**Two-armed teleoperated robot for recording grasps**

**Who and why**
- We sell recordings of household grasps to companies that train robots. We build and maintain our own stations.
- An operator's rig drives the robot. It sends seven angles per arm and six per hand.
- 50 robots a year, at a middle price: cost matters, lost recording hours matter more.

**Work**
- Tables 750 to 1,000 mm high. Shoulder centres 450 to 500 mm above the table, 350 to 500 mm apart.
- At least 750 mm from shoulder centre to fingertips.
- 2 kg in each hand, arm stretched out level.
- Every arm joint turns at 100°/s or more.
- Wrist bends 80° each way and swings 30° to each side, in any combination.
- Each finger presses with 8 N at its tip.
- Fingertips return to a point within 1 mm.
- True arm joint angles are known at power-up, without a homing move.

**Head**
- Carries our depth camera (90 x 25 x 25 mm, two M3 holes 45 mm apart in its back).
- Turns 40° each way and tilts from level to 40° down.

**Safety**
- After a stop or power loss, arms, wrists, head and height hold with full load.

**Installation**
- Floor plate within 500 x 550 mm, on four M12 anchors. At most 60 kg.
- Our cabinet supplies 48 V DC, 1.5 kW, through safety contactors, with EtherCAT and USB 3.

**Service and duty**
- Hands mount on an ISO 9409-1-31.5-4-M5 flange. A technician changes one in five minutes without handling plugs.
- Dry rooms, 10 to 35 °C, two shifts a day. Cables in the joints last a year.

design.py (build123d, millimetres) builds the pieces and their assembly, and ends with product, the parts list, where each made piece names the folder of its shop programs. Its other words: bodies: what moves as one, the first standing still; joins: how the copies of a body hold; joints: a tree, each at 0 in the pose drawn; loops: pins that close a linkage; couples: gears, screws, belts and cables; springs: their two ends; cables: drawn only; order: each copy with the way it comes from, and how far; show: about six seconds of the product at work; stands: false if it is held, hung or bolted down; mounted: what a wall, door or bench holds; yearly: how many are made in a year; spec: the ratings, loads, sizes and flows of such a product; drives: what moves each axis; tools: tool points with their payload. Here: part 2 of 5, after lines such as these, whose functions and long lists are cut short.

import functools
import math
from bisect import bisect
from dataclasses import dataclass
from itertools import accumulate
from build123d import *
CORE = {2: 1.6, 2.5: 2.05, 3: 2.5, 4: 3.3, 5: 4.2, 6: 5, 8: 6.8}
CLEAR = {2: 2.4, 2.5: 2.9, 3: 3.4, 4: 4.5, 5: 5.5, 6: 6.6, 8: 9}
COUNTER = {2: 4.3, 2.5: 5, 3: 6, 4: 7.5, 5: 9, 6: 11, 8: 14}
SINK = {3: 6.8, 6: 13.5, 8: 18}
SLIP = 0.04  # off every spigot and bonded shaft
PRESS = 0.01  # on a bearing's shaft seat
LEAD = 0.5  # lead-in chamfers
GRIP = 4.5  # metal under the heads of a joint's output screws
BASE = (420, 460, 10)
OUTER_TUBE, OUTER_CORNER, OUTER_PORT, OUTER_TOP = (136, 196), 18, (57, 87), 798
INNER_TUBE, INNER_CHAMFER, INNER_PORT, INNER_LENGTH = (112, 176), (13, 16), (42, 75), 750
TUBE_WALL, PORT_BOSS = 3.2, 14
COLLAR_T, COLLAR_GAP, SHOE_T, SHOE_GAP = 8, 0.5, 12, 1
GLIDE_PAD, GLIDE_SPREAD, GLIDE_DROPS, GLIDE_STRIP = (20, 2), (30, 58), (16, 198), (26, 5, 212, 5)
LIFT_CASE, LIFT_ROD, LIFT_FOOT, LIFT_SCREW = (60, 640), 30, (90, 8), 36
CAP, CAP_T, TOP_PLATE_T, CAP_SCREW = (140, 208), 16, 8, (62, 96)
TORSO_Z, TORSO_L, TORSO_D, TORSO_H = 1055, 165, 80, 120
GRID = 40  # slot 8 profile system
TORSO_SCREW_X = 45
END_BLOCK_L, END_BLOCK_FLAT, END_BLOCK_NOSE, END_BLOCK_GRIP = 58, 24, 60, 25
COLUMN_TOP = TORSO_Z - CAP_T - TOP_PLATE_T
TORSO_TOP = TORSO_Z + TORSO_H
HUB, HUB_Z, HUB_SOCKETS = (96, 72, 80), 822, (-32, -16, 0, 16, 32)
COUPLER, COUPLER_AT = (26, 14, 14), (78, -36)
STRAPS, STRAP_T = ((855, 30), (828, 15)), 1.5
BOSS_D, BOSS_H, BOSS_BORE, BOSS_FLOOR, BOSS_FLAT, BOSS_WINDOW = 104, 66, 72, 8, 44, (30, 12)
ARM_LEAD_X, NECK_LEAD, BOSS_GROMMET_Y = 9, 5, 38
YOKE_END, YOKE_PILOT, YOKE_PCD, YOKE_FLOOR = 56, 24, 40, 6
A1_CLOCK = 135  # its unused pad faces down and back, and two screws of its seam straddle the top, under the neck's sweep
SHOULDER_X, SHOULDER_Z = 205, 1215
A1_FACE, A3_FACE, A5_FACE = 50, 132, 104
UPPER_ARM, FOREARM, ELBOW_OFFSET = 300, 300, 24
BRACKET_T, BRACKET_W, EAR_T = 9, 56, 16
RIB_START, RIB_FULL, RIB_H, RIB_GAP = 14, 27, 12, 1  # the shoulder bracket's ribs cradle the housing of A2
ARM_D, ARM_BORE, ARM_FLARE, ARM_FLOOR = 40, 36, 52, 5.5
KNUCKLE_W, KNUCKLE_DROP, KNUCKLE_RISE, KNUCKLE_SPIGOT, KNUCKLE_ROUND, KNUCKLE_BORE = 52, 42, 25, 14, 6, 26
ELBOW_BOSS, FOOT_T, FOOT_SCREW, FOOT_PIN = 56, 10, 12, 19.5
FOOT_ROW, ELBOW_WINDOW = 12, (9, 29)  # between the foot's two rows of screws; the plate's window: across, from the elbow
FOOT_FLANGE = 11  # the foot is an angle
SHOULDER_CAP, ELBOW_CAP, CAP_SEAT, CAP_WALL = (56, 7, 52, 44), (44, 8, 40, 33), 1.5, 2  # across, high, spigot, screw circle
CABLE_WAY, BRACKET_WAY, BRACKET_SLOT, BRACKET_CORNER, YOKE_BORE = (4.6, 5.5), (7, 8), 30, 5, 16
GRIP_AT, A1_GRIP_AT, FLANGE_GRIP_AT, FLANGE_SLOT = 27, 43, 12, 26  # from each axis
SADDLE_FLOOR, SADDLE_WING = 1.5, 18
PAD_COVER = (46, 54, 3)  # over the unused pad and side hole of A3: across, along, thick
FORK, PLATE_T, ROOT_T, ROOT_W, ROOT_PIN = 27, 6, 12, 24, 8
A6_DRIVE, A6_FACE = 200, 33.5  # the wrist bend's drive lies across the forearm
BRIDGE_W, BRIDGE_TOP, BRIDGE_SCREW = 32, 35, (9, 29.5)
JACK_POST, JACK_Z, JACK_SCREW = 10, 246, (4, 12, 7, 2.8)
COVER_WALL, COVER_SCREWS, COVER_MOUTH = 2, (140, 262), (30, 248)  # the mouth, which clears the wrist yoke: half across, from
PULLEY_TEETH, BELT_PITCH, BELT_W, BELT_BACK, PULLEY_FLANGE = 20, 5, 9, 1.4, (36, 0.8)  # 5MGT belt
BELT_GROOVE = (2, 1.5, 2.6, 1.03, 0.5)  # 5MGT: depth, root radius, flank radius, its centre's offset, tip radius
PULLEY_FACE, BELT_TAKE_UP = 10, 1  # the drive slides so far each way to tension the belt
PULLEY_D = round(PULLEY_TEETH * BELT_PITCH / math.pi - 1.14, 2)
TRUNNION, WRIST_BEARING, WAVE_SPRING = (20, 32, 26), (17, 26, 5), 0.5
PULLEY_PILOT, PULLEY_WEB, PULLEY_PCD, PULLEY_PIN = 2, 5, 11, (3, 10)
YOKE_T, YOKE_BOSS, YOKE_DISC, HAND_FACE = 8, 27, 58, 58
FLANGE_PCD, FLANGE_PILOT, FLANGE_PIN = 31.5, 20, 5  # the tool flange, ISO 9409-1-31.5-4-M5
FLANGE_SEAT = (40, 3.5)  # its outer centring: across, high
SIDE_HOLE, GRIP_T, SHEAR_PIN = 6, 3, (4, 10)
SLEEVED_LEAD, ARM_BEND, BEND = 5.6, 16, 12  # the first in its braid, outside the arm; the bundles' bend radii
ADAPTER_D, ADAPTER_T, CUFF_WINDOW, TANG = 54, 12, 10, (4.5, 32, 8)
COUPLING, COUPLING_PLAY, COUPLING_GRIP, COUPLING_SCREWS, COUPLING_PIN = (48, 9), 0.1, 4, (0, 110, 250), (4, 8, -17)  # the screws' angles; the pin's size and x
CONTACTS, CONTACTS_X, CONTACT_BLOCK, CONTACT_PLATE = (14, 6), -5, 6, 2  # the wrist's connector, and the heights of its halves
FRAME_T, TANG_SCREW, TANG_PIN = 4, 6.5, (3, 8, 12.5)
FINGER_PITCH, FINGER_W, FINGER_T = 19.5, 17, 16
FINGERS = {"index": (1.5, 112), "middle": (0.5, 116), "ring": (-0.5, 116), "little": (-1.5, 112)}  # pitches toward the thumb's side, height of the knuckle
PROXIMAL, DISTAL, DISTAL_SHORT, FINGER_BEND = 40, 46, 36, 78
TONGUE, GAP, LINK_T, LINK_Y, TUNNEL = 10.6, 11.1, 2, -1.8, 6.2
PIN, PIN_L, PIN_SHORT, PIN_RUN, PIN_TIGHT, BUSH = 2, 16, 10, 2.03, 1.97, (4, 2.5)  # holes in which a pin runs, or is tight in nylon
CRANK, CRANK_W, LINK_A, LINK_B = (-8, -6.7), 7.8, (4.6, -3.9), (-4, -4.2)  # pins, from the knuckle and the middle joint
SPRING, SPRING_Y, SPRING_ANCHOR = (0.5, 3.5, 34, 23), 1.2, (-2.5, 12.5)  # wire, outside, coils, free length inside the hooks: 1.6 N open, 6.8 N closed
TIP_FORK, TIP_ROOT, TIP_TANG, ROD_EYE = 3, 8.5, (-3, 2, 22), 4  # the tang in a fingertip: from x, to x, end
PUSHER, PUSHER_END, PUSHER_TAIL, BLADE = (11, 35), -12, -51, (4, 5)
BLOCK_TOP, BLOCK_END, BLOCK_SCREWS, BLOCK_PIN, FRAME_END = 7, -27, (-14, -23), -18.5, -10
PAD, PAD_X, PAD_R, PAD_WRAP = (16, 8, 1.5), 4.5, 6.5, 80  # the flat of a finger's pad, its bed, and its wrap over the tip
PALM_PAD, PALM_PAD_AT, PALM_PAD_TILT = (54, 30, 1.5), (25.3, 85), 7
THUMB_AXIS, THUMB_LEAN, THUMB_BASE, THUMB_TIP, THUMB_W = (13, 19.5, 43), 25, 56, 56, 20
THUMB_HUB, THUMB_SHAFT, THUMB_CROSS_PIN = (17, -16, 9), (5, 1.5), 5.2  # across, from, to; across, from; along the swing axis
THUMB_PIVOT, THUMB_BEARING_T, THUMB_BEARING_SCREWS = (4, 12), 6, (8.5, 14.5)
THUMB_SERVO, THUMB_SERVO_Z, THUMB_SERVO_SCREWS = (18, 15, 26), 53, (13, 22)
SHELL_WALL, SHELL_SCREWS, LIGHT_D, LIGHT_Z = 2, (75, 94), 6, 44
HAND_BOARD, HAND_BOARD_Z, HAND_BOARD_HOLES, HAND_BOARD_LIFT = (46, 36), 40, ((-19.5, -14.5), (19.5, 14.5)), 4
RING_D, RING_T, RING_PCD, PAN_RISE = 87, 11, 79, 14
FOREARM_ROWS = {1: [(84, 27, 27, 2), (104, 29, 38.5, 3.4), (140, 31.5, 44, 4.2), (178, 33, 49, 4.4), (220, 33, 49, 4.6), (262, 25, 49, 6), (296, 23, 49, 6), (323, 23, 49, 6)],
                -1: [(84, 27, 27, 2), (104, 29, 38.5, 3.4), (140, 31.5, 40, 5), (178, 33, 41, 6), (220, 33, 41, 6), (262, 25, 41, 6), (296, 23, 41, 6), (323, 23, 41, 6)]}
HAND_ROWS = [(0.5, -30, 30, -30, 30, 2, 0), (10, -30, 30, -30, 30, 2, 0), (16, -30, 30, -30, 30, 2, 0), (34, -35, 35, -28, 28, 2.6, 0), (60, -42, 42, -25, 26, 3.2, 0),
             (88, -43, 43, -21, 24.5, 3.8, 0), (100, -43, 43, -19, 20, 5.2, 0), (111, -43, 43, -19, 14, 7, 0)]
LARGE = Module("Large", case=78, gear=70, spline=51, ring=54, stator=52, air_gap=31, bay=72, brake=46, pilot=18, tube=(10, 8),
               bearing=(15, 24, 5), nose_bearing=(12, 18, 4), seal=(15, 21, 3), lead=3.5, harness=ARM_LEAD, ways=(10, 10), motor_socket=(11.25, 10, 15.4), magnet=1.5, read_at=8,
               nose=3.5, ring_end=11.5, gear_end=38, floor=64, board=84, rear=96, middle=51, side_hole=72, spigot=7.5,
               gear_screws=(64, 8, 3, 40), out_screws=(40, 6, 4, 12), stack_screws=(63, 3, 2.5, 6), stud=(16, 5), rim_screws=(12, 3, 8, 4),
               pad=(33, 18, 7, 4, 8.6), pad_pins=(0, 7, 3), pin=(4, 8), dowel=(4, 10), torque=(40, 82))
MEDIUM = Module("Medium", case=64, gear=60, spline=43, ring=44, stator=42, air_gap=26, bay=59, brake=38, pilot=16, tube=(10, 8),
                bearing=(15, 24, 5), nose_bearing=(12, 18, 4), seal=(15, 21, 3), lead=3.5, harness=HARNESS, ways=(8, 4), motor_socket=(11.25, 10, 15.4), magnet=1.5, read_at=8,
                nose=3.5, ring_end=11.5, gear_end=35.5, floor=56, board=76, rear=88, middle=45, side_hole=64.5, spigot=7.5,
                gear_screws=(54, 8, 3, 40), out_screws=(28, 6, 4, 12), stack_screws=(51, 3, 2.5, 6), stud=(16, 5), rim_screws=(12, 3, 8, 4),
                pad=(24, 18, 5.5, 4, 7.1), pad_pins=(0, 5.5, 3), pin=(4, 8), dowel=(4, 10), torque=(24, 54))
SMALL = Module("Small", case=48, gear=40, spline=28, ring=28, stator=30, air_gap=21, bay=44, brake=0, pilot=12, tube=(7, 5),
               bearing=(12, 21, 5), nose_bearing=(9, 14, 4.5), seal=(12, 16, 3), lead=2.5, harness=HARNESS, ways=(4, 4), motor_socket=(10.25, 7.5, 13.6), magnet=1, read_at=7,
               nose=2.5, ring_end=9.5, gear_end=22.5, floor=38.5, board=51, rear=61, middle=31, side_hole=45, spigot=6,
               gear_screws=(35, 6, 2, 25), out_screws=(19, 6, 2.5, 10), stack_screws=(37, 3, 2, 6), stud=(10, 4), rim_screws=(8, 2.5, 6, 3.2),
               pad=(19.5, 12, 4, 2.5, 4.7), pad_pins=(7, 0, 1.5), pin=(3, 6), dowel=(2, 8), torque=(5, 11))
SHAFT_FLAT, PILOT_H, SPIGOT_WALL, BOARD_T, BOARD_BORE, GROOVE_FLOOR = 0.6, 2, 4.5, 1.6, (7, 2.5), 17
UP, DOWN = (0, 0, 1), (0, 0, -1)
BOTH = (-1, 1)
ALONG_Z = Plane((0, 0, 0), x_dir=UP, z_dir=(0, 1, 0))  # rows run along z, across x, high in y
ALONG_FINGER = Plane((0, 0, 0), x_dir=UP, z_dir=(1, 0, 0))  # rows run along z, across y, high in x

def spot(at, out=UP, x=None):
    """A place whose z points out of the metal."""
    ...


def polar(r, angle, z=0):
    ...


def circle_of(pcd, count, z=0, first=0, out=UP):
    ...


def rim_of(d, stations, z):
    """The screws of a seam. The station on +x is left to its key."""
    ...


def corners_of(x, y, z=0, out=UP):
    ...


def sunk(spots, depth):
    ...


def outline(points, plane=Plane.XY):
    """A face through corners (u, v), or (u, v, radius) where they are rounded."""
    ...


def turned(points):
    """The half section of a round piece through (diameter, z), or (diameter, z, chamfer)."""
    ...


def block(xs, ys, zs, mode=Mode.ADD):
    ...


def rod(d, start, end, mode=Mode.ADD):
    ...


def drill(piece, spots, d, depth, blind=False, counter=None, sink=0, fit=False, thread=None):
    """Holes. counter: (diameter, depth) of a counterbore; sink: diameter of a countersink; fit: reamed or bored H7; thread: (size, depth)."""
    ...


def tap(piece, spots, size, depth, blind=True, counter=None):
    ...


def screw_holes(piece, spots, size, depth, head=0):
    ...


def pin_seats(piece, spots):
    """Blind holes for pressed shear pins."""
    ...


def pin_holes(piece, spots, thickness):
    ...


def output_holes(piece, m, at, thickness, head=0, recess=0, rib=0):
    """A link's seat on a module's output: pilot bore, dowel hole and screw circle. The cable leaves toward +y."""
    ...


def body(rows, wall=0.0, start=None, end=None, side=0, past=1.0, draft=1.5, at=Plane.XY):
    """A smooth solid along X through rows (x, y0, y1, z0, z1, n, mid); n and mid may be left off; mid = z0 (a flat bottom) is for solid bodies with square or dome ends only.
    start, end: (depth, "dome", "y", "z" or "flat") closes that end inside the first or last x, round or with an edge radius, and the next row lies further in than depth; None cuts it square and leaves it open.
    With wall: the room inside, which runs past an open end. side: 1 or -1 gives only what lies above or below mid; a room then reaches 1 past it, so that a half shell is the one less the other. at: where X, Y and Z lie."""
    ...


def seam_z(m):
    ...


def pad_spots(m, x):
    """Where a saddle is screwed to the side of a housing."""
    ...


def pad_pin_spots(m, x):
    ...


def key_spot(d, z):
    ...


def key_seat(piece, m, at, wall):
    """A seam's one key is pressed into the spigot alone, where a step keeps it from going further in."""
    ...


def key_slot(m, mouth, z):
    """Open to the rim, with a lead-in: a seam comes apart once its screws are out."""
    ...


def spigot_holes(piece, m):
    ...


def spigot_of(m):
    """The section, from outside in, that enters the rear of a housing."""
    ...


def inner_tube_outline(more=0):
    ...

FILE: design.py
def make_glide_strip():
    """Cages two glide pads, which set screws in the outer column press on the inner one."""
    wide, thick, long, tang = GLIDE_STRIP
    with BuildPart() as p:
        block((-tang, long), (-wide / 2, wide / 2), (COLLAR_GAP, thick))
        chamfer(p.edges().group_by(Axis.X)[-1], 1)
        drill(p, [spot((drop, 0, 0), DOWN) for drop in GLIDE_DROPS], CLEAR[5], thick, counter=(GLIDE_PAD[0] + 0.4, GLIDE_PAD[1] + 0.3))
    return p.part


def make_glide_shoe():
    """Leads the inner column in, runs clear once the pads are set, and meets the collar's strips 5 past the stroke."""
    with BuildPart() as p:
        with BuildSketch() as plan:
            Rectangle(*(side - 2 * (TUBE_WALL + SHOE_GAP) for side in OUTER_TUBE))
            chamfer(plan.vertices(), 26)
            Circle(LIFT_CASE[0] / 2 + 8, mode=Mode.SUBTRACT)
            with GridLocations(2 * INNER_PORT[0], 2 * INNER_PORT[1], 2, 2):
                Circle(CLEAR[8] / 2, mode=Mode.SUBTRACT)
        extrude(amount=SHOE_T)
    return p.part


def make_lift_case():
    with BuildPart() as p:
        with BuildSketch():
            RectangleRounded(LIFT_FOOT[0], LIFT_FOOT[0], 8)
        extrude(amount=LIFT_FOOT[1])
        rod(LIFT_CASE[0], (0, 0, 0), (0, 0, LIFT_CASE[1]))
        rod(LIFT_ROD + 0.2, (0, 0, 220), (0, 0, LIFT_CASE[1]), Mode.SUBTRACT)
        screw_holes(p, corners_of(LIFT_SCREW, LIFT_SCREW, LIFT_FOOT[1]), 6, LIFT_FOOT[1])
    return p.part


def make_lift_rod():
    with BuildPart() as p:
        rod(LIFT_ROD, (0, 0, 0), (0, 0, BASE[2] + 230 - COLUMN_TOP))
        Hole(4, 22)
    return p.part


def make_column_top():
    with BuildPart() as p:
        with BuildSketch():
            RectangleRounded(*CAP, 6)
        extrude(amount=TOP_PLATE_T)
        drill(p, corners_of(*INNER_PORT, TOP_PLATE_T) + [spot((0, 0, TOP_PLATE_T))], CLEAR[8], TOP_PLATE_T, sink=SINK[8])
        screw_holes(p, corners_of(*CAP_SCREW, TOP_PLATE_T), 6, TOP_PLATE_T)
    return p.part


def make_cap_plate():
    with BuildPart() as p:
        with BuildSketch():
            RectangleRounded(*CAP, 6)
        extrude(amount=CAP_T)
        screw_holes(p, corners_of(TORSO_SCREW_X, GRID / 2, 0, DOWN), 8, CAP_T, 10.5)
        tap(p, corners_of(*CAP_SCREW, 0, DOWN), 6, 10)
    return p.part


def core_spots(x):
    return [spot((x, i * GRID / 2, j * GRID), (x, 0, 0)) for i in BOTH for j in BOTH]


def make_torso_profile():
    half = [(4.1, 1), (4.1, -4.5), (10, -4.5), (10, -7), (4.5, -12.3)]  # slot 8
    slot = outline(half[::-1] + [(-u, v) for u, v in half])
    with BuildPart() as p:
        with BuildSketch(Plane.YZ):
            RectangleRounded(TORSO_D, TORSO_H, 4)
            with Locations(*[Pos(i * TORSO_D / 2, k * GRID) * Rot(0, 0, -90 * i) for i in BOTH for k in (-1, 0, 1)],
                           *[Pos(i * GRID / 2, j * TORSO_H / 2) * Rot(0, 0, 90 - 90 * j) for i in BOTH for j in BOTH]):
                add(slot, mode=Mode.SUBTRACT)
            RectangleRounded(22, TORSO_H - 26, 4, mode=Mode.SUBTRACT)
            with GridLocations(0, GRID, 1, 2):
                RectangleRounded(TORSO_D - 10, 12, 3, mode=Mode.SUBTRACT)
                RectangleRounded(44, 24, 5, mode=Mode.SUBTRACT)
            with GridLocations(GRID, GRID, 2, 3):
                Circle(CORE[8] / 2, mode=Mode.SUBTRACT)
        extrude(amount=TORSO_L / 2, both=True)
        tap(p, core_spots(TORSO_L / 2) + core_spots(-TORSO_L / 2), 8, 18)
    return p.part


def make_end_block():
    half = [(0, TORSO_D / 2), (END_BLOCK_FLAT, TORSO_D / 2), (END_BLOCK_L, END_BLOCK_NOSE / 2, 2)]
    with BuildPart() as p:
        extrude(outline([(c[0], -c[1], *c[2:]) for c in half] + half[::-1]), TORSO_H / 2, both=True)
        rod(44, (32, 0, TORSO_H / 2), (32, 0, TORSO_H / 2 - 3), Mode.SUBTRACT)
        screw_holes(p, core_spots(END_BLOCK_L), 8, END_BLOCK_L, END_BLOCK_L - END_BLOCK_GRIP)
        drill(p, [spot((END_BLOCK_L, 0, 0), (1, 0, 0))], COUNTER[8], END_BLOCK_L)
    return p.part


def make_power_hub():
    with BuildPart() as p:
        with BuildSketch():
            RectangleRounded(*HUB[:2], 4)
        extrude(amount=HUB[2])
        edges = sorted([0, HUB[2]] + [z - HUB_Z + k * width for z, width in STRAPS for k in (0, 1)])
        for z0, z1 in zip(edges[::2], edges[1::2]):  # the lands between its strap channels
            with BuildSketch(Plane.XY.offset(z0)):
                with Locations((0, STRAP_T)):
                    RectangleRounded(HUB[0], HUB[1], 4)
            extrude(amount=z1 - z0)
        for x in HUB_SOCKETS:
            for y in (-14, 14):
                rod(12, (x, y, HUB[2]), (x, y, HUB[2] + 10))
        for x in (-24, 24):
            rod(18, (x, 16, 0), (x, 16, -14))
    return p.part


def make_usb_coupler():
    with BuildPart() as p:
        Box(*COUPLER, align=(Align.CENTER, Align.CENTER, Align.MIN))
        fillet(p.edges(), 2)
    return p.part


def make_strap(width):
    def loop(more):
        x, y = HUB[0] / 2 + more, INNER_TUBE[1] / 2 + HUB[1] + more
        tube = inner_tube_outline(more)
        return outline(tube[:3] + [(x, y, 4 + more), (-x, y, 4 + more)] + tube[5:])

    with BuildPart() as p:
        extrude(loop(STRAP_T), width, dir=UP)
        extrude(loop(0), width, dir=UP, mode=Mode.SUBTRACT)
    return p.part


def yoke_spots(z, out=UP):
    return circle_of(YOKE_PCD, 6, z, 30, out)


def make_boss():
    with BuildPart() as p:
        revolve(turned([(0, 0), (BOSS_D, 0, LEAD), (BOSS_D, BOSS_H, LEAD), (BOSS_BORE, BOSS_H, LEAD), (BOSS_BORE, BOSS_FLOOR), (0, BOSS_FLOOR)]))
        for i in BOTH:
            block((i * BOSS_FLAT, i * BOSS_D), (-BOSS_D, BOSS_D), (0, BOSS_H), Mode.SUBTRACT)
        with BuildSketch(Plane.XZ):
            with Locations((0, BOSS_FLOOR + 1 + BOSS_WINDOW[1] / 2)):
                RectangleRounded(*BOSS_WINDOW, 3.5)
        extrude(amount=BOSS_D, both=True, mode=Mode.SUBTRACT)
        for i in BOTH:
            flat = spot((i * BOSS_FLAT, 0, SHOULDER_Z - TORSO_TOP), (i, 0, 0), UP)
            tap(p, [flat * Rot(0, 0, -i * A1_CLOCK) * s for s in yoke_spots(0)], 5, 16.5, blind=False)
            with Locations(flat):
                Cone(YOKE_PILOT / 2 - LEAD, YOKE_PILOT / 2 + LEAD, 2 * LEAD, align=(Align.CENTER, Align.CENTER, Align.MAX), mode=Mode.SUBTRACT)
        drill(p, [flat], YOKE_PILOT, 2 * BOSS_FLAT, fit=True)
        screw_holes(p, corners_of(GRID / 2, GRID / 2, BOSS_FLOOR), 6, BOSS_FLOOR, 2)
        tap(p, circle_of(RING_PCD, 4, BOSS_H, 45), 3, 7)
    return p.part


def make_boss_grommet():
    """Grips the leads of both arms and the neck in the boss's rear window."""
    with BuildPart() as p:
        with BuildSketch():
            RectangleRounded(*BOSS_WINDOW, 3.5)
            for x, d in ((-ARM_LEAD_X, SLEEVED_LEAD), (0, NECK_LEAD), (ARM_LEAD_X, SLEEVED_LEAD)):
                with Locations((x, 0)):
                    Circle(d / 2, mode=Mode.SUBTRACT)
        extrude(amount=GRIP_T)
    return p.part


def make_cable_grip(way, harness):
    """Open toward -y: it is pushed over the harness, which already lies in its way."""
    with BuildPart() as p:
        with BuildSketch():
            Rectangle(*way)
            Circle(harness / 2 - 0.1, mode=Mode.SUBTRACT)
            Rectangle(harness / 2, way[1], align=(Align.CENTER, Align.MAX), mode=Mode.SUBTRACT)
        extrude(amount=GRIP_T)
    return p.part


# Arm links

YOKE_DEPTH = SHOULDER_X - A1_FACE - BOSS_FLAT
A1_SEAT = Pos(0, 0, -A1_FACE)
A2_SEAT = spot((0, LARGE.middle, 0), (0, 1, 0), (1, 0, 0))
FOOT_Z = A5_FACE - SMALL.rear - FOOT_T / 2
A7_SEAT = spot((SMALL.middle, 0, 0), (1, 0, 0), (0, 1, 0))


def make_shoulder_yoke():
    m, floor = LARGE, YOKE_FLOOR - YOKE_DEPTH
    with BuildPart() as p:
        revolve(turned([(YOKE_BORE, -YOKE_DEPTH - 3, LEAD), (YOKE_PILOT - SLIP, -YOKE_DEPTH - 3, LEAD), (YOKE_PILOT - SLIP, -YOKE_DEPTH), (YOKE_END, -YOKE_DEPTH), (m.case, 9 - YOKE_DEPTH),
                        (m.case, -m.rear, 0.4), *spigot_of(m), (m.bay - 2 * SPIGOT_WALL, floor, 4), (YOKE_BORE, floor, LEAD)]))
        screw_holes(p, yoke_spots(-YOKE_DEPTH, DOWN), 5, YOKE_FLOOR)
        spigot_holes(p, m)
    return p.part


def make_shoulder_bracket():
    ear, r, top = LARGE.middle, BRACKET_W / 2, BRACKET_T - A1_FACE
    wide, deep = BRACKET_WAY
    with BuildPart() as p:
        extrude(outline([(RIB_START - 4, top), (RIB_START, top, 6), (RIB_FULL, top + RIB_H), (ear, top + RIB_H), (ear, top - 1), (RIB_START - 4, top - 1)], Plane.YZ), r, both=True)
        rod(LARGE.case + 2 * RIB_GAP, (0, 0, 0), (0, ear, 0), Mode.SUBTRACT)
        extrude(outline([(-r, -r, r), (r, -r, r), (r, ear), (-r, ear)], Plane.XY.offset(-A1_FACE)), BRACKET_T, dir=UP)
        extrude(outline([(-r, -A1_FACE), (r, -A1_FACE), (r, r, r), (-r, r, r)], Plane.XZ.offset(-ear)), EAR_T, dir=(0, 1, 0))
        with BuildSketch(Plane.XY.offset(-A1_FACE)):  # cable ways
            SlotCenterPoint((0, ear), (0, 0), wide)
        extrude(amount=deep, mode=Mode.SUBTRACT)
        with BuildSketch(Plane.XY.offset(-A1_FACE)):
            SlotCenterPoint((0, BRACKET_SLOT / 2), (0, 0), wide)
            SlotCenterPoint((0, ear + EAR_T), (0, ear + BRACKET_CORNER), wide)
        extrude(amount=ARM_BEND, mode=Mode.SUBTRACT)
        with BuildSketch(Plane.XZ.offset(-ear - EAR_T)):
            SlotCenterPoint((0, top / 2), (0, top), wide)
        extrude(amount=deep, mode=Mode.SUBTRACT)
        rod(SHOULDER_CAP[2], (0, ear + EAR_T, 0), (0, ear + EAR_T - CAP_SEAT, 0), Mode.SUBTRACT)
        output_holes(p, LARGE, A1_SEAT, BRACKET_T, BRACKET_T - GRIP, rib=RIB_H)
        output_holes(p, LARGE, A2_SEAT, EAR_T, EAR_T - CAP_SEAT - GRIP, CAP_SEAT)
        tap(p, [A2_SEAT * s for s in cap_spots(SHOULDER_CAP, EAR_T - CAP_SEAT)], 2.5, 6)
    return p.part


def saddle_spots(z):
    return corners_of(LARGE.pad[1], LARGE.pad[2], z)


def make_twist_saddle():
    m, floor = MEDIUM, -MEDIUM.rear - SADDLE_FLOOR
    with BuildPart() as p:
        revolve(turned([(0, -m.rear - SADDLE_WING), (m.case, -m.rear - SADDLE_WING, LEAD), (m.case, -m.rear, 0.4), *spigot_of(m), (m.bay - 2 * SPIGOT_WALL, floor), (0, floor)]))
        rod(LARGE.case, (0, -m.case, -A3_FACE), (0, m.case, -A3_FACE), Mode.SUBTRACT)
        screw_holes(p, saddle_spots(floor), LARGE.pad[3], 10)
        drill(p, [spot((0, i * (LARGE.side_hole - LARGE.middle), floor)) for i in BOTH], SIDE_HOLE, 4)  # one for each side of the robot
        drill(p, [spot((0, i * LARGE.pad_pins[1], floor)) for i in BOTH], LARGE.pin[0] + 0.01, 4, fit=True)
        spigot_holes(p, m)
    return p.part


def pad_cover_screws():
    return pad_spots(MEDIUM, MEDIUM.pad[0] + 6)[::3]


def make_pad_cover():
    m, (wide, long, thick) = MEDIUM, PAD_COVER
    with BuildPart() as p:
        with BuildSketch(Plane.YZ):
            with Locations((0, long / 2 - m.side_hole - SIDE_HOLE)):
                RectangleRounded(wide, long, 6)
        extrude(amount=m.case / 2 + thick)
        rod(m.case + 2 * thick + 4, (-2, 0, 0), (-2, 0, -m.rear), Mode.INTERSECT)
        for s in pad_cover_screws():
            rod(8.5, s.position, s.position - Vector(8, 0, 0))
        rod(m.case, (0, 0, 0), (0, 0, -m.rear), Mode.SUBTRACT)
        drill(p, sunk(pad_cover_screws(), -4), CLEAR[4], 12, counter=(8.5, 4))
    return p.part


ARM_LENGTH = UPPER_ARM - KNUCKLE_DROP - A3_FACE
ARM_SEAM = ARM_LENGTH - KNUCKLE_SPIGOT / 2


def make_upper_arm():
    with BuildPart() as p:
        revolve(turned([(MEDIUM.pilot, 0, LEAD), (ARM_FLARE, 0, LEAD), (ARM_FLARE, 4), (ARM_D + 4, 12), (ARM_D, 24), (ARM_D, ARM_LENGTH, 0.3), (ARM_BORE, ARM_LENGTH, LEAD),
                        (ARM_BORE, ARM_FLOOR), (MEDIUM.pilot, ARM_FLOOR)]))
        drill(p, [spot((0, -MEDIUM.out_screws[0] / 2, 0), DOWN)], MEDIUM.dowel[0] + 0.03, ARM_FLOOR, sink=MEDIUM.dowel[0] + 0.6, fit=True)
        screw_holes(p, circle_of(*MEDIUM.out_screws[:2], out=DOWN), MEDIUM.out_screws[2], ARM_FLOOR)
        drill(p, rim_of(ARM_D, MEDIUM.rim_screws[0], ARM_SEAM), CLEAR[3], 2.3, counter=(COUNTER[3], 0.3))
        extrude(key_slot(MEDIUM, ARM_LENGTH, ARM_SEAM), ARM_D, dir=(1, 0, 0), mode=Mode.SUBTRACT)
    return p.part


def make_elbow_knuckle():
    """About the elbow axis: it wraps the back of the elbow's housing."""
    back, front, end = ELBOW_OFFSET + ARM_D / 2, ELBOW_OFFSET - ARM_D / 2, -KNUCKLE_DROP - KNUCKLE_SPIGOT
    with BuildPart() as p:
        with BuildSketch(Plane.XZ):
            Circle(back)
            Rectangle(back, KNUCKLE_DROP, align=Align.MAX)
            with Locations((-front, KNUCKLE_RISE)):
                Rectangle(back, KNUCKLE_RISE + KNUCKLE_DROP, align=Align.MAX, mode=Mode.INTERSECT)
            Circle(MEDIUM.case / 2, mode=Mode.SUBTRACT)
        extrude(amount=KNUCKLE_W / 2, both=True)
        fillet([e for e in p.edges() if abs(e.center().Y) > 1 and e.center().X < 4 - back], KNUCKLE_ROUND)
        rod(ARM_BORE - SLIP, (-ELBOW_OFFSET, 0, -KNUCKLE_DROP), (-ELBOW_OFFSET, 0, end))
        chamfer(p.edges().group_by(Axis.Z)[0], LEAD)
        way = [(22.5, -31, 3.5), (22.5, 4, 3.5), (12, 4, 3.5), (12, -23.5)]  # cable way to either side
        extrude(outline(way + [(-c[0], *c[1:]) for c in way[::-1]], Plane.YZ), back - 5, dir=(-1, 0, 0), mode=Mode.SUBTRACT)
        drill(p, [spot((-ELBOW_OFFSET, 0, end), DOWN)], KNUCKLE_BORE - 10, 27, blind=False, counter=(KNUCKLE_BORE, 26))
        screw_holes(p, [spot((-back, i * MEDIUM.pad[2], j * MEDIUM.pad[1]), (-1, 0, 0)) for i in BOTH for j in BOTH], 4, 20, back - MEDIUM.case / 2)
        tap(p, [Pos(-ELBOW_OFFSET, 0, 0) * s for s in rim_of(ARM_BORE, MEDIUM.rim_screws[0], end + KNUCKLE_SPIGOT / 2)], 3, 5.3, blind=False)
        key_seat(p, MEDIUM, Pos(-ELBOW_OFFSET, 0, 0) * key_spot(ARM_BORE, end + KNUCKLE_SPIGOT / 2), (ARM_BORE - KNUCKLE_BORE) / 2)
        drill(p, [spot((-MEDIUM.case / 2 + 0.2, i * MEDIUM.pad_pins[1], 0), (1, 0, 0)) for i in BOTH], MEDIUM.pin[0] + 0.01, MEDIUM.pad_pins[2] + 1, blind=True, sink=MEDIUM.pin[0] + 1, fit=True)
    return p.part


def elbow_seat(side):
    return Rot(0, 0, side * math.degrees(math.atan2(ELBOW_OFFSET, FOOT_Z)))


def foot_spots(side, x, z, out=UP, rows=(0,)):
    return [spot((i * x - side * ELBOW_OFFSET, FOOT_Z + row, z), out) for row in rows for i in BOTH]


def foot_screws(side, z):
    return foot_spots(side, FOOT_SCREW, z, rows=(0, FOOT_ROW))


def make_elbow_plate(side):
    """side = -1 is the mirror image, for the right arm."""
    r, far, end = ELBOW_BOSS / 2, ELBOW_OFFSET + SMALL.case / 2, FOOT_Z + FOOT_ROW + 6.5
    with BuildPart() as p:
        with BuildSketch():
            Circle(r)
            add(outline([polar(r, 36)[:2], (3, end, 3), (-far, end, 3), (-far, FOOT_Z - 8.5, 8), polar(r, 210)[:2]]))
            with Locations((-ELBOW_OFFSET, ELBOW_WINDOW[1])):
                RectangleRounded(ELBOW_WINDOW[0], ELBOW_WINDOW[0], 2.5, mode=Mode.SUBTRACT)
            if side < 0:
                mirror(about=Plane.YZ, mode=Mode.REPLACE)
        extrude(amount=BRACKET_T, dir=UP)
        with BuildSketch():  # cable way
            SlotCenterPoint((-side * ELBOW_OFFSET / 2, FOOT_Z / 2), (0, 0), CABLE_WAY[0])
        extrude(amount=CABLE_WAY[1], mode=Mode.SUBTRACT)
        rod(ELBOW_CAP[2], (0, 0, BRACKET_T), (0, 0, BRACKET_T - CAP_SEAT), Mode.SUBTRACT)
        output_holes(p, MEDIUM, elbow_seat(side), BRACKET_T, BRACKET_T - CAP_SEAT - GRIP, CAP_SEAT)
        screw_holes(p, foot_screws(side, BRACKET_T), 5, BRACKET_T, BRACKET_T - GRIP)
        pin_holes(p, foot_spots(side, FOOT_PIN, 0, DOWN), BRACKET_T)
        tap(p, [elbow_seat(side) * s for s in cap_spots(ELBOW_CAP, BRACKET_T - CAP_SEAT)], 2.5, BRACKET_T - CAP_SEAT, blind=False)
    return p.part


def cap_spots(size, z):
    return circle_of(size[3], 2, z, 30)


def make_joint_cap(size):
    (d, high, seat, circle), deep = size, CAP_SEAT - 0.1
    with BuildPart() as p:
        revolve(turned([(0, high), (d, high, 1.5), (d, 0), (seat - 0.1, 0), (seat - 0.1, -deep, 0.3), (seat - 3, -deep), (seat - 3, 0), (circle - 8, 0),
                        (circle - 8, high - CAP_WALL), (0, high - CAP_WALL)]))
        screw_holes(p, cap_spots(size, high), 2.5, high, high - GRIP)
    return p.part


def make_elbow_foot():
    m, r, under = SMALL, SMALL.case / 2, -SMALL.rear - FOOT_T
    with BuildPart() as p:
        extrude(outline([(-r, -r, r), (r, -r, r), (r, MEDIUM.middle), (-r, MEDIUM.middle)], Plane.XY.offset(under)), FOOT_T, dir=UP)
        rod(m.bay - SLIP, (0, 0, -m.rear), (0, 0, m.spigot - m.rear))
        chamfer(p.edges().group_by(Axis.Z)[-1], LEAD)
        block((-r, r), (MEDIUM.middle - FOOT_FLANGE, MEDIUM.middle), (-m.rear, FOOT_ROW - m.rear))
        rod(m.bay - 2 * SPIGOT_WALL, (0, 0, under + 2), (0, 0, 0), Mode.SUBTRACT)
        with BuildSketch(Plane.XY.offset(under)):  # cable way
            with Locations((0, MEDIUM.middle)):
                RectangleRounded(14, 20, 3.5)
        extrude(amount=FOOT_T / 2, mode=Mode.SUBTRACT)
        drill(p, [spot((0, MEDIUM.middle, under + FOOT_T / 2 + 0.3), (0, 1, 0))], SIDE_HOLE, MEDIUM.middle - 15)
        tap(p, pair_of(FOOT_SCREW, MEDIUM.middle, under + FOOT_T / 2, (0, 1, 0)), 5, 11)
        tap(p, pair_of(FOOT_SCREW, MEDIUM.middle, under + FOOT_T / 2 + FOOT_ROW, (0, 1, 0)), 5, FOOT_FLANGE, blind=False)
        drill(p, [spot((0, MEDIUM.middle, seam_z(m)), (0, 1, 0))], SIDE_HOLE, FOOT_FLANGE)  # the way to a screw of the seam
        pin_seats(p, pair_of(FOOT_PIN, MEDIUM.middle, under + FOOT_T / 2, (0, 1, 0)))
        spigot_holes(p, m)
    return p.part


def root_screws(y):
    return [spot((0, y, A5_FACE + ROOT_T / 2), (0, y, 0))]


def root_pins(y, out):
    return pair_of(ROOT_PIN, y, A5_FACE + ROOT_T / 2, (0, out, 0))


def bridge_screws(y):
    return [spot((i * BRIDGE_SCREW[0], y, A6_DRIVE + BRIDGE_SCREW[1]), (0, y, 0)) for i in BOTH]


def post_screws(y):
    return [spot((0, y, JACK_Z), (0, y, 0))]


def cover_screws(y):
    return [spot((0, y, z), (0, y, 0)) for z in COVER_SCREWS]


A6_SEAT = spot((0, A6_FACE, A6_DRIVE), (0, 1, 0), DOWN)
SMALL_PAD_HEAD, SMALL_SADDLE = 23.5, 19
PULLEY_SEAT = spot((0, A6_FACE, 0), (0, 1, 0), (1, 0, 0))


def make_forearm_root():
    with BuildPart() as p:
        with BuildSketch(Plane.XY.offset(A5_FACE)):
            half = [(ROOT_W / 2, -FORK), (ROOT_W / 2 + 3, 0, 40), (ROOT_W / 2, FORK)]
            add(outline(half + [(-c[0], -c[1], *c[2:]) for c in half]))
        extrude(amount=ROOT_T)
        output_holes(p, SMALL, Pos(0, 0, A5_FACE), ROOT_T, ROOT_T - GRIP)
        tap(p, root_screws(FORK) + root_screws(-FORK), 5, 9.5)
        pin_seats(p, root_pins(FORK, 1) + root_pins(-FORK, -1))
    return p.part


def saddle_pin_holes(piece, seat, side):
    """In a saddle that lies on the pad of a small housing."""
    m = SMALL
    drill(piece, [seat * s * Rot(180, 0, 0) for s in pad_pin_spots(m, side * SMALL_SADDLE)], m.pin[0] + 0.01, m.case / 2 + m.pad_pins[2] + 0.3 - SMALL_SADDLE, blind=True, fit=True)


def make_forearm_bridge():
    low, top = A6_DRIVE + SMALL_SADDLE, A6_DRIVE + BRIDGE_TOP
    half = [(BRIDGE_W / 2 - 1, low), (BRIDGE_W / 2, low + 1.5), (BRIDGE_W / 2, top)]  # the bevel clears the rear cover's screws
    with BuildPart() as p:
        extrude(outline(half + [(-x, z) for x, z in half[::-1]], Plane.XZ), FORK, both=True)
        rod(SMALL.case, (0, -FORK, A6_DRIVE), (0, FORK, A6_DRIVE), Mode.SUBTRACT)
        screw_holes(p, [A6_SEAT * s for s in pad_spots(SMALL, -BRIDGE_TOP)], 2.5, 16, BRIDGE_TOP - SMALL_PAD_HEAD)
        saddle_pin_holes(p, A6_SEAT, -1)
        tap(p, bridge_screws(FORK) + bridge_screws(-FORK), 4, 8.5)
    return p.part


def make_jack_post():
    """Its screw pushes the bridge, and so the drive, away from the wrist: it sets the belt's tension and holds it."""
    with BuildPart() as p:
        with Locations((0, 0, JACK_Z)):
            Box(JACK_POST, 2 * FORK, JACK_POST)
        tap(p, post_screws(FORK) + post_screws(-FORK), 4, 8.5)
        tap(p, [spot((0, 0, JACK_Z + JACK_POST / 2))], JACK_SCREW[0], JACK_POST, blind=False)
    return p.part

def make_forearm_plate():
    outside, eye = FORK + PLATE_T, WRIST_BEARING[1] / 2 + 3.5
    half = [(ROOT_W / 2 + 1, A5_FACE, 2), (17, A6_DRIVE - 44, 30), (28, A6_DRIVE - 14, 25), (28, A6_DRIVE + 14, 25), (eye, A6_DRIVE + 52, 30), (eye, FOREARM + eye, eye)]
    with BuildPart() as p:
        extrude(outline(half + [(-c[0], *c[1:]) for c in half[::-1]], Plane.XZ.offset(-FORK)), PLATE_T, dir=(0, 1, 0))
        _, seat, width = WRIST_BEARING
        for d, z in ((20, 159), (14, 126), (seat - 3, FOREARM)):
            rod(d, (0, FORK, z), (0, outside, z), Mode.SUBTRACT)
        with BuildSketch(Plane.XZ.offset(-outside)):
            for d, at in ((SMALL.case + 0.4, (0, A6_DRIVE)), *((CLEAR[4], (s.position.X, s.position.Z)) for s in bridge_screws(outside))):
                with Locations(at):
                    SlotCenterToCenter(2 * BELT_TAKE_UP, d, rotation=90)
        extrude(amount=PLATE_T, mode=Mode.SUBTRACT)
        drill(p, [spot((0, FORK, FOREARM), (0, -1, 0))], seat, width, sink=seat + 0.6, fit=True)
        pin_holes(p, root_pins(FORK, -1), PLATE_T)
        screw_holes(p, root_screws(outside), 5, PLATE_T)
        screw_holes(p, post_screws(outside), 4, PLATE_T)
        tap(p, cover_screws(outside), 3, PLATE_T, blind=False)
    return p.part


@functools.cache
def forearm_body(side, wall):
    rows = [(z, -x, x, -y, y, n, 0) for z, x, y, n in FOREARM_ROWS[side]]
    return body(rows, wall, end=(23, "z"), side=side, draft=0, at=ALONG_Z)


def make_forearm_cover(side):
    """side = 1 covers the belt, side = -1 the harness."""
    seat, (half, low) = side * (FORK + PLATE_T), COVER_MOUTH
    with BuildPart() as p:
        add(forearm_body(side, 0))
        add(forearm_body(side, COVER_WALL), mode=Mode.SUBTRACT)
        extrude(outline([(-half, low, 8), (half, low, 8), (half, 340), (-half, 340)], Plane.YZ), 50, both=True, mode=Mode.SUBTRACT)
        for z in COVER_SCREWS:
            crown = next(row[2] for row in FOREARM_ROWS[side] if row[0] == z)
            rod(10, (0, seat, z), (0, side * (crown - 1), z))
        drill(p, cover_screws(seat + side * 20), CLEAR[3], 20, counter=(6.5, 17))
    return p.part


def pulley_pins(z):
    return circle_of(PULLEY_PCD, 2, z)


def pulley_screws(z):
    return circle_of(PULLEY_PCD, 2, z, 60) + circle_of(PULLEY_PCD, 2, z, 120)


def trunnion_shoulder(driven):
    """The idle bearing stands further in, and floats on a wave spring."""
    return FORK if driven else FORK - WAVE_SPRING


def make_trunnion(driven):
    """About the wrist's centre, with the stub along y. Two dowels in the housing's pad hold it in line with the other."""
    long, wide, top = TRUNNION
    bore, _, width = WRIST_BEARING
    shoulder = trunnion_shoulder(driven)
    with BuildPart() as p:
        block((-long / 2, long / 2), (SMALL_SADDLE, top), (-wide / 2, wide / 2))
        rod(SMALL.case, (-long, 0, 0), (long, 0, 0), Mode.SUBTRACT)
        rod(bore + 1.8, (0, top, 0), (0, shoulder, 0))
        rod(bore + PRESS, (0, shoulder, 0), (0, A6_FACE + PULLEY_PILOT if driven else shoulder + width, 0))
        chamfer(p.edges().group_by(Axis.Y)[-1], 0.3)
        if driven:
            tap(p, [PULLEY_SEAT * s for s in pulley_screws(PULLEY_PILOT)], 2.5, 6)
            drill(p, [PULLEY_SEAT * s for s in pulley_pins(PULLEY_PILOT)], PULLEY_PIN[0] - 2 * PRESS, PULLEY_PIN[1] - PULLEY_WEB + 0.5, blind=True, sink=PULLEY_PIN[0] + 0.5, fit=True)
        else:  # the harness enters the wrist on the bend axis
            drill(p, [spot((0, shoulder + width, 0), (0, 1, 0))], SIDE_HOLE, 9, sink=SIDE_HOLE + 3)
        screw_holes(p, [A7_SEAT * s for s in pad_spots(SMALL, top)], 2.5, 7, top - SMALL_PAD_HEAD)
        saddle_pin_holes(p, A7_SEAT, 1)
    return p.part


def belt_groove():
    """One gap, on +x: a root arc, two flank arcs that flare, and a round at each tip."""
    deep, root, flank, offset, tip = BELT_GROOVE
    r = PULLEY_D / 2
    root_at = Vector(r - deep + root, 0)
    flank_at = root_at + (math.sqrt((flank - root) ** 2 - offset**2), -offset)
    turn = math.acos(((r - tip) ** 2 + flank_at.length**2 - (flank + tip) ** 2) / (2 * (r - tip) * flank_at.length))
    tip_at = flank_at.normalized().rotate(Axis.Z, math.degrees(turn)) * (r - tip)
    foot, shoulder = (flank_at + (centre - flank_at).normalized() * flank for centre in (root_at, tip_at))
    land = tip_at.normalized() * r
    with BuildSketch(mode=Mode.PRIVATE) as gap:
        with BuildLine():
            RadiusArc((r - deep, 0), foot, root)
            RadiusArc(foot, shoulder, flank)
            RadiusArc(shoulder, land, -tip)
            Polyline(land, (r + 1, land.Y), (r + 1, 0))
            mirror(about=Plane.XZ)
        make_face()
    return gap.sketch


def make_pulley(on_drive):
    """The drive's flange lies outside the belt and the wrist's inside it, so that it can't walk off."""
    flange, thick = PULLEY_FLANGE
    low, gap = PULLEY_FACE if on_drive else 0, belt_groove()
    with BuildPart() as p:
        with BuildSketch():
            Circle(PULLEY_D / 2)
            with PolarLocations(0, PULLEY_TEETH):
                add(gap, mode=Mode.SUBTRACT)
        extrude(amount=PULLEY_FACE)
        rod(flange, (0, 0, low), (0, 0, low + thick))
        if on_drive:
            output_holes(p, SMALL, Location(), PULLEY_FACE + thick, PULLEY_FACE + thick - GRIP)
        else:  # centred on the trunnion's end and screwed to it; two dowels, tight in both, carry the torque
            web, bore = PULLEY_PILOT + PULLEY_WEB, WRIST_BEARING[0]
            rod(bore, (0, 0, web), (0, 0, PULLEY_FACE), Mode.SUBTRACT)
            drill(p, [spot((0, 0, 0), DOWN)], bore + 0.03, PULLEY_PILOT, sink=bore + 0.6, fit=True)
            screw_holes(p, pulley_screws(web), 2.5, PULLEY_WEB)
            drill(p, pulley_pins(web), PULLEY_PIN[0] - 2 * PRESS, PULLEY_WEB, sink=PULLEY_PIN[0] + 0.5, fit=True)
    return p.part


def make_belt():
    with BuildPart() as p:
        with BuildSketch():
            SlotCenterToCenter(FOREARM - A6_DRIVE, PULLEY_D + 2 * BELT_BACK)
            SlotCenterToCenter(FOREARM - A6_DRIVE, PULLEY_D + SLIP, mode=Mode.SUBTRACT)
        extrude(amount=BELT_W)
    return p.part


def flange_spots(z, out=UP):
    return circle_of(FLANGE_PCD, 4, z, 45, out)


def make_wrist_yoke():
    inner, r, under = SMALL.middle, YOKE_BOSS / 2, HAND_FACE - YOKE_T
    with BuildPart() as p:
        with BuildSketch(Plane.XY.offset(under)):
            Circle(YOKE_DISC / 2)
            add(outline([polar(YOKE_DISC / 2, -64)[:2], (inner + YOKE_T, -r), (inner + YOKE_T, r), polar(YOKE_DISC / 2, 64)[:2]]))
        extrude(amount=YOKE_T)
        extrude(outline([(-r, -r, r), (r, -r, r), (r, under), (-r, under)], Plane.YZ.offset(inner)), YOKE_T, dir=(1, 0, 0))
        with BuildSketch(Plane.YZ.offset(inner + YOKE_T)):  # cable way
            SlotCenterPoint((0, 21), (0, 42), CABLE_WAY[0])
        extrude(amount=-CABLE_WAY[1], mode=Mode.SUBTRACT)
        with BuildSketch(Plane.YZ.offset(inner)):
            SlotCenterPoint((0, 35), (0, 42), CABLE_WAY[0])
        extrude(amount=YOKE_T, mode=Mode.SUBTRACT)
        with BuildSketch(Plane.XY.offset(under)):
            SlotCenterPoint((FLANGE_SLOT / 2, 0), (0, 0), CABLE_WAY[0])
        extrude(amount=YOKE_T, mode=Mode.SUBTRACT)
        with BuildSketch(Plane.XY.offset(HAND_FACE)):  # milled down round the flange's outer centring
            Circle(YOKE_DISC)
            Circle((FLANGE_SEAT[0] - SLIP / 2) / 2, mode=Mode.SUBTRACT)
        extrude(amount=-FLANGE_SEAT[1], mode=Mode.SUBTRACT)
        drill(p, [A7_SEAT * spot((0, 0, YOKE_T))], SMALL.pilot, YOKE_T, sink=SMALL.pilot + 2 * LEAD, fit=True)
        drill(p, [A7_SEAT * spot((0, -SMALL.out_screws[0] / 2, YOKE_T))], SMALL.dowel[0] + 0.03, YOKE_T, fit=True)
        screw_holes(p, [A7_SEAT * s for s in circle_of(*SMALL.out_screws[:2], YOKE_T)], 2.5, YOKE_T)
        drill(p, [spot((0, 0, HAND_FACE))], FLANGE_PILOT, YOKE_T, sink=FLANGE_PILOT + 2 * LEAD, fit=True)
        drill(p, [spot((-FLANGE_PCD / 2, 0, HAND_FACE))], FLANGE_PIN + 0.03, YOKE_T, sink=FLANGE_PIN + 0.6, fit=True)
        tap(p, flange_spots(HAND_FACE), 5, YOKE_T, blind=False)
    return p.part


# Hand


def pin_spot(x, z, width):
    return spot((x, width / 2, z), (0, width, 0))


def tang_spots(x, y=TANG_SCREW):
    return [spot((x, i * y, ADAPTER_T + TANG[2] / 2 + 0.2), (-1, 0, 0)) for i in BOTH]


def coupling_spots(d):
    return [spot(polar(d / 2, angle, COUPLING[1] / 2), polar(1, angle)) for angle in COUPLING_SCREWS]


def contact_prism(z0, z1, less=0, mode=Mode.ADD):
    """The outline of the wrist's connector, or less than that all round."""
    y, x = (side / 2 - less for side in CONTACTS)
    extrude(outline([(CONTACTS_X + i * x, j * y, x) for i, j in ((-1, -1), (1, -1), (1, 1), (-1, 1))], Plane.XY.offset(z0)), z1 - z0, dir=UP, mode=mode)


def board_spots(x):
    return [spot((x, -u, HAND_BOARD_Z + v), (-1, 0, 0)) for u, v in HAND_BOARD_HOLES]


def make_hand_coupling():
    """Stays on the tool flange, with the arm's half of the connector."""
    (d, top), (pin, long, pin_x) = COUPLING, COUPLING_PIN
    with BuildPart() as p:
        revolve(turned([(0, -3), (FLANGE_PILOT - SLIP, -3, LEAD), (FLANGE_PILOT - SLIP, 0), (d - COUPLING_PLAY, 0, 0.4), (d - COUPLING_PLAY, top, 0.8), (0, top)]))
        contact_prism(top - CONTACT_BLOCK, top, mode=Mode.SUBTRACT)
        contact_prism(-3, top, 0.8, Mode.SUBTRACT)
        screw_holes(p, flange_spots(top), 5, top, top - COUPLING_GRIP)
        drill(p, circle_of(FLANGE_PCD, 2, 0, 90, DOWN), FLANGE_PIN - 0.02, 6.5, blind=True, sink=FLANGE_PIN + 0.6, fit=True)
        drill(p, [spot((pin_x, 0, top))], pin - 2 * PRESS, long - (ADAPTER_T - top) + 0.5, blind=True, sink=pin + 0.6, fit=True)
        tap(p, coupling_spots(d), 3, 6)
    return p.part


def make_wrist_contacts(z0, z1):
    with BuildPart() as p:
        contact_prism(z0, z1, 0.03)
    return p.part


def make_hand_adapter():
    """The hand's root: a cup that goes over the coupling, with a tang for the palm frame."""
    (d, floor), (pin, _, pin_x), top = COUPLING, COUPLING_PIN, ADAPTER_T + TANG[2]
    with BuildPart() as p:
        revolve(turned([(0, floor), (d, floor), (d, 0.2, LEAD), (ADAPTER_D, 0.2, 0.4), (ADAPTER_D, top), (0, top)]))
        with BuildSketch(Plane.XY.offset(ADAPTER_T)):
            Circle(ADAPTER_D)
            with Locations((FRAME_T / 2 + TANG[0] / 2, 0)):
                RectangleRounded(*TANG[:2], 1, mode=Mode.SUBTRACT)
        extrude(amount=TANG[2], mode=Mode.SUBTRACT)
        contact_prism(floor, floor + CONTACT_PLATE, mode=Mode.SUBTRACT)
        contact_prism(floor, ADAPTER_T, 0.8, Mode.SUBTRACT)
        drill(p, [spot((pin_x, 0, floor), DOWN)], pin + 0.03, ADAPTER_T - floor, sink=pin + 0.6, fit=True)
        drill(p, coupling_spots(ADAPTER_D), CLEAR[3], (ADAPTER_D - d) / 2 + 0.3, sink=SINK[3])
        tap(p, tang_spots(FRAME_T / 2), 3, TANG[0], blind=False)
        drill(p, tang_spots(FRAME_T / 2, TANG_PIN[2]), TANG_PIN[0] + 0.03, TANG[0], sink=TANG_PIN[0] + 0.6, fit=True)
    return p.part


THUMB_BEARING_Z = THUMB_AXIS[2] + THUMB_HUB[1] - 0.3 - THUMB_BEARING_T / 2


def make_palm_frame():
    """The knuckle blocks sit on its front; the blades on its back take the tails of the fingers' actuators."""
    outer, middle = (FINGERS[name][1] + FRAME_END - 0.5 for name in ("index", "middle"))
    half = [(18, ADAPTER_T + 0.3, 1), (25, 24, 5), (36, 62, 10), (36, outer, 1), (FINGER_PITCH + 2, outer, 3.5), (FINGER_PITCH - 2, middle, 2)]
    face = lambda y, z: spot((FRAME_T / 2, y, z), (1, 0, 0))
    tails = [Pos(0, k * FINGER_PITCH, z + PUSHER_TAIL) for k, z in FINGERS.values()]
    with BuildPart() as p:
        with BuildSketch(Plane.YZ):
            add(outline(half + [(-c[0], *c[1:]) for c in half[::-1]]))
            with Locations((0, HAND_BOARD_Z + 0.5)):
                RectangleRounded(26, 25, 4, mode=Mode.SUBTRACT)
        extrude(amount=FRAME_T / 2, both=True)
        with Locations(*tails):
            Box(BLADE[1] / 2 - CRANK[0], *BLADE, align=(Align.MAX, Align.CENTER, Align.CENTER))
        drill(p, [at * pin_spot(CRANK[0], 0, math.copysign(BLADE[0], at.position.Y)) for at in tails], PIN - 2 * PRESS, BLADE[0], fit=True)
        drill(p, [face(k * FINGER_PITCH, z + BLOCK_PIN) for k, z in FINGERS.values()], PIN - 2 * PRESS, FRAME_T, fit=True)
        tap(p, [face(k * FINGER_PITCH, z + dz) for k, z in FINGERS.values() for dz in BLOCK_SCREWS], 2.5, FRAME_T, blind=False)
        tap(p, [face(i * (THUMB_AXIS[1] - y), THUMB_BEARING_Z) for i in BOTH for y in THUMB_BEARING_SCREWS], 2.5, FRAME_T, blind=False)
        screw_holes(p, [face(i * THUMB_AXIS[1], THUMB_SERVO_Z + z) for i in BOTH for z in THUMB_SERVO_SCREWS] + [face(0, z) for z in SHELL_SCREWS], 2, FRAME_T)
        screw_holes(p, tang_spots(-FRAME_T / 2), 3, FRAME_T)
        drill(p, tang_spots(-FRAME_T / 2, TANG_PIN[2]), TANG_PIN[0] - 2 * PRESS, FRAME_T, sink=TANG_PIN[0] + 0.6, fit=True)
        tap(p, board_spots(-FRAME_T / 2), 2, FRAME_T, blind=False)
    return p.part


def make_hand_board():
    with BuildPart() as p:
        with BuildSketch():
            Rectangle(*HAND_BOARD)
            with Locations(*HAND_BOARD_HOLES):
                Circle(1.1, mode=Mode.SUBTRACT)
        extrude(amount=BOARD_T)
    return p.part


@functools.cache
def hand_body(side, wall):
    return body(HAND_ROWS, wall, side=side, draft=0, at=ALONG_FINGER)


LIGHT_SEAT = spot((-27.5, 0, LIGHT_Z), (-1, 0, 0))
PALM_SEAT = spot((PALM_PAD_AT[0], 0, PALM_PAD_AT[1]), (1, 0, math.tan(math.radians(PALM_PAD_TILT))), (0, 1, 0))


def cuff_windows():
    return outline([(-20, 0), (10, 0), (10, CUFF_WINDOW), (-20, CUFF_WINDOW, 3)], Plane.XZ)


def make_hand_back():
    with BuildPart() as p:
        add(hand_body(-1, 0))
        add(hand_body(-1, SHELL_WALL), mode=Mode.SUBTRACT)
        extrude(cuff_windows(), 40, both=True, mode=Mode.SUBTRACT)
        for z, crown in zip(SHELL_SCREWS, (-21.7, -19)):
            rod(6.5, (-FRAME_T / 2, 0, z), (crown, 0, z))
        drill(p, [spot((-FRAME_T / 2, 0, z), (1, 0, 0)) for z in SHELL_SCREWS], 1.75, 9, blind=True)
        drill(p, [LIGHT_SEAT], LIGHT_D + 0.1, 5)
    return p.part


def make_status_light():
    """A light pipe from the LED on the hand board."""
    with BuildPart() as p:
        revolve(turned([(0, -18), (LIGHT_D / 2, -18), (LIGHT_D, -5), (LIGHT_D, 0, 0.5), (0, 0)]))
    return p.part


def make_palm_shell(side):
    """side = -1 is the mirror image, for the right hand."""
    y, z = THUMB_AXIS[1:]
    with BuildPart() as p:
        add(hand_body(1, 0))
        with BuildSketch(Plane(PALM_SEAT)):  # the land of the palm's pad
            RectangleRounded(PALM_PAD[0] + 1, PALM_PAD[1] + 1, 6.5)
        extrude(amount=-5)
        add(hand_body(1, SHELL_WALL), mode=Mode.SUBTRACT)
        block((-5, 40), (-50, 50), (FINGERS["index"][1] + FRAME_END, 120), Mode.SUBTRACT)
        near, low, high = THUMB_W / 2 + 1 - y, z + THUMB_HUB[1] - 1, z + 24
        extrude(outline([(-60, low), (near, low, 3), (near, high, 3), (-60, high)], Plane.YZ), 40, both=True, mode=Mode.SUBTRACT)
        for at, crown in zip(SHELL_SCREWS, (24.6, 22.5)):
            rod(7.5, (FRAME_T / 2, 0, at), (crown, 0, at))
        drill(p, [spot((30, 0, at), (1, 0, 0)) for at in SHELL_SCREWS], 2.5, 28, counter=(4.8, 25))
        with BuildSketch(Plane.YZ):  # the way to a screw of the coupling
            SlotCenterPoint((0, 0), (0, COUPLING[1] / 2), SINK[3] + 1)
        extrude(amount=40, mode=Mode.SUBTRACT)
        if side < 0:
            mirror(about=Plane.XZ, mode=Mode.REPLACE)
    return p.part


def make_palm_pad():
    with BuildPart() as p:
        with BuildSketch():
            RectangleRounded(*PALM_PAD[:2], 6)
            with Locations(*[(0, z - PALM_PAD_AT[1]) for z in SHELL_SCREWS]):
                Circle(2.75, mode=Mode.SUBTRACT)
        extrude(amount=PALM_PAD[2])
    return p.part


def pusher_section(more=0):
    x, half = CRANK[0], PUSHER[0] / 2 + more
    return outline([(x + half, -half, 1), (x + half, half, 1), (x - half, half, 4), (x - half, -half, 4)], Plane.XY.offset(PUSHER_END))


def make_finger_actuator():
    """About the knuckle that it drives. It rocks on the pin in its forked tail, so that its rod has no side load."""
    x, rear = CRANK[0], PUSHER_END - PUSHER[1]
    with BuildPart() as p:
        extrude(pusher_section(), PUSHER[1], dir=DOWN)
        extrude(outline([(x - 3, rear), (x - 3, PUSHER_TAIL - 3, 3), (x + 3, PUSHER_TAIL - 3, 3), (x + 3, rear)], Plane.XZ), PIN_SHORT / 2, both=True)
        block((x - 4, x + 4), (-BLADE[0] / 2 - 0.1, BLADE[0] / 2 + 0.1), (rear, PUSHER_TAIL - 4), Mode.SUBTRACT)
        rod(3.65, (x, 0, PUSHER_END), (x, 0, CRANK[1] - 24), Mode.SUBTRACT)
        drill(p, [pin_spot(x, PUSHER_TAIL, PIN_SHORT)], PIN_RUN, PIN_SHORT)
    return p.part


def make_finger_rod():
    x, z = CRANK
    with BuildPart() as p:
        rod(3.6, (x, 0, z - 24), (x, 0, z))
        rod(ROD_EYE, (x, -TONGUE / 2, z), (x, TONGUE / 2, z))
        drill(p, [pin_spot(x, z, TONGUE)], PIN - 2 * PRESS, TONGUE)
    return p.part


def block_screws(x):
    return [spot((x, 0, z), (1, 0, 0)) for z in BLOCK_SCREWS]


def make_knuckle_block():
    """The rod's eye meets its back when the finger is straight, so that a push on the pad goes into the frame and not into the actuator."""
    back = CRANK[0] + ROD_EYE / 2
    with BuildPart() as p:
        extrude(outline([(FRAME_T / 2, BLOCK_END), (BLOCK_TOP, BLOCK_END), (BLOCK_TOP, 4, 4), (back, 4, 4), (back, CRANK[1] - 1.3, 0.5), (FRAME_T / 2, FRAME_END + 3.3, 3.2)], Plane.XZ), TONGUE / 2, both=True)
        with BuildSketch(Plane.YZ):
            SlotCenterPoint((LINK_Y, 0), (LINK_Y, -7), LINK_T + 0.2)
        extrude(amount=BLOCK_TOP, mode=Mode.SUBTRACT)
        drill(p, [pin_spot(0, 0, TONGUE), pin_spot(*LINK_A, TONGUE)], PIN - 2 * PRESS, TONGUE, fit=True)
        drill(p, [spot((BLOCK_TOP, 0, BLOCK_PIN), (1, 0, 0))], PIN + 0.01, BLOCK_TOP - FRAME_T / 2, fit=True)
        screw_holes(p, block_screws(BLOCK_TOP), 2.5, BLOCK_TOP - FRAME_T / 2, 1)
    return p.part


def bush_spots(*pins):
    return [pin_spot(x, z, i * PIN_L) for x, z in pins for i in BOTH]


def knuckle_fork(piece, *more_pins):
    """The forked root of a finger with its crank, reamed for a bronze bush in each cheek."""
    with BuildSketch(Plane.XZ) as crank:
        SlotCenterPoint(Vector(*CRANK) * 0.6, CRANK, CRANK_W)
    extrude(crank.sketch, PIN_L / 2, both=True)
    block((-15, 15), (-GAP / 2, GAP / 2), (-15, 9.5), Mode.SUBTRACT)
    drill(piece, [pin_spot(x, z, THUMB_W) for x, z in ((0, 0), CRANK, *more_pins)], BUSH[0], THUMB_W, fit=True)


def finger_rows(rows):
    return [(z, -w / 2, w / 2, -back, front, n, 0.3) for z, w, back, front, n in rows]


def make_proximal():
    half = FINGER_T / 2
    rows = finger_rows([(-half, FINGER_W, half, half, 4.5), (6, FINGER_W, half, half, 4.5), (20, FINGER_W - 1, half, half - 0.5, 3), (PROXIMAL - 6, FINGER_W, half, half, 4.5), (PROXIMAL + 7, FINGER_W, 7, 7, 4.5)])
    with BuildPart() as p:
        add(body(rows, start=(half, "y"), end=(7, "y"), draft=0, at=ALONG_FINGER))
        block((-15, 15), (-GAP / 2, GAP / 2), (PROXIMAL - 9.5, PROXIMAL + 10), Mode.SUBTRACT)
        extrude(outline([(x, j * (TUNNEL / 2 + 0.2), 1) for x, j in ((-6.5, -1), (5.6, -1), (5.6, 1), (-6.5, 1))]), PROXIMAL, dir=UP, mode=Mode.SUBTRACT)  # for link and spring
        block((0, 10), (-TUNNEL / 2, 2 * LINK_Y + TUNNEL / 2), (0, PROXIMAL), Mode.SUBTRACT)
        knuckle_fork(p, (0, PROXIMAL))
        drill(p, [pin_spot(*SPRING_ANCHOR, FINGER_W)], PIN_TIGHT, FINGER_W, fit=True)
    return p.part


def pad_bed(length):
    """The flat and the round on which a fingertip's pad lies."""
    top = length - PAD[2]
    start = top - PAD_R - PAD[0] - 0.5
    extrude(outline([(PAD_X, start), (12, start), (12, length + 1), (-12, length + 1), (-12, top), (PAD_X, top, PAD_R)], Plane.XZ), THUMB_W, both=True, mode=Mode.SUBTRACT)


def tip_tang(more=0):
    """From the front shoulder round the tang to the back one."""
    back, front, end = TIP_TANG
    return [(6.3, TIP_ROOT), (front + more, TIP_ROOT, 2.2), (front + more, end + 3 * more, 1), (back - more, end + 3 * more, 1), (back - more, TIP_ROOT, 2.2), (-6.3, TIP_ROOT)]


def make_tip_knuckle():
    """Takes the middle joint's pin and the link's pin in metal. The printed tip is bonded over its tang."""
    with BuildPart() as p:
        extrude(outline([(-7.2, -7.2, 3), (4.5, -7.2, 5), *tip_tang()], Plane.XZ), TONGUE / 2, both=True)
        block((-10, 10), (-TUNNEL / 2, TUNNEL / 2), (-10, TIP_FORK), Mode.SUBTRACT)
        drill(p, [pin_spot(0, 0, TONGUE), pin_spot(*LINK_B, TONGUE)], PIN - 2 * PRESS, TONGUE, sink=PIN + 0.4, fit=True)
    return p.part


def make_distal(length):
    rows = finger_rows([(TIP_ROOT, FINGER_W - 0.5, 7.5, 7.5, 3.2), (length / 2, FINGER_W - 1, 7, 7, 2.8), (length, FINGER_W - 3, 5, 6.5, 2.5)])
    with BuildPart() as p:
        add(body(rows, end=(8, "dome"), draft=0, at=ALONG_FINGER))
        extrude(outline([(-6.3, 0), (6.3, 0), *tip_tang(0.1)], Plane.XZ), TONGUE / 2 + 0.1, both=True, mode=Mode.SUBTRACT)
        pad_bed(length)
    return p.part


def make_finger_link():
    a, b = Vector(*LINK_A), Vector(LINK_B[0], PROXIMAL + LINK_B[1])
    with BuildPart() as p:
        with BuildSketch(Plane.XZ):
            SlotCenterPoint((a + b) / 2, b, 3)
            with Locations(a, b):
                Circle(2.4)
        extrude(amount=LINK_T / 2, both=True)
        drill(p, [pin_spot(c.X, c.Y, LINK_T) for c in (a, b)], PIN_RUN, LINK_T, fit=True)
    return p.part
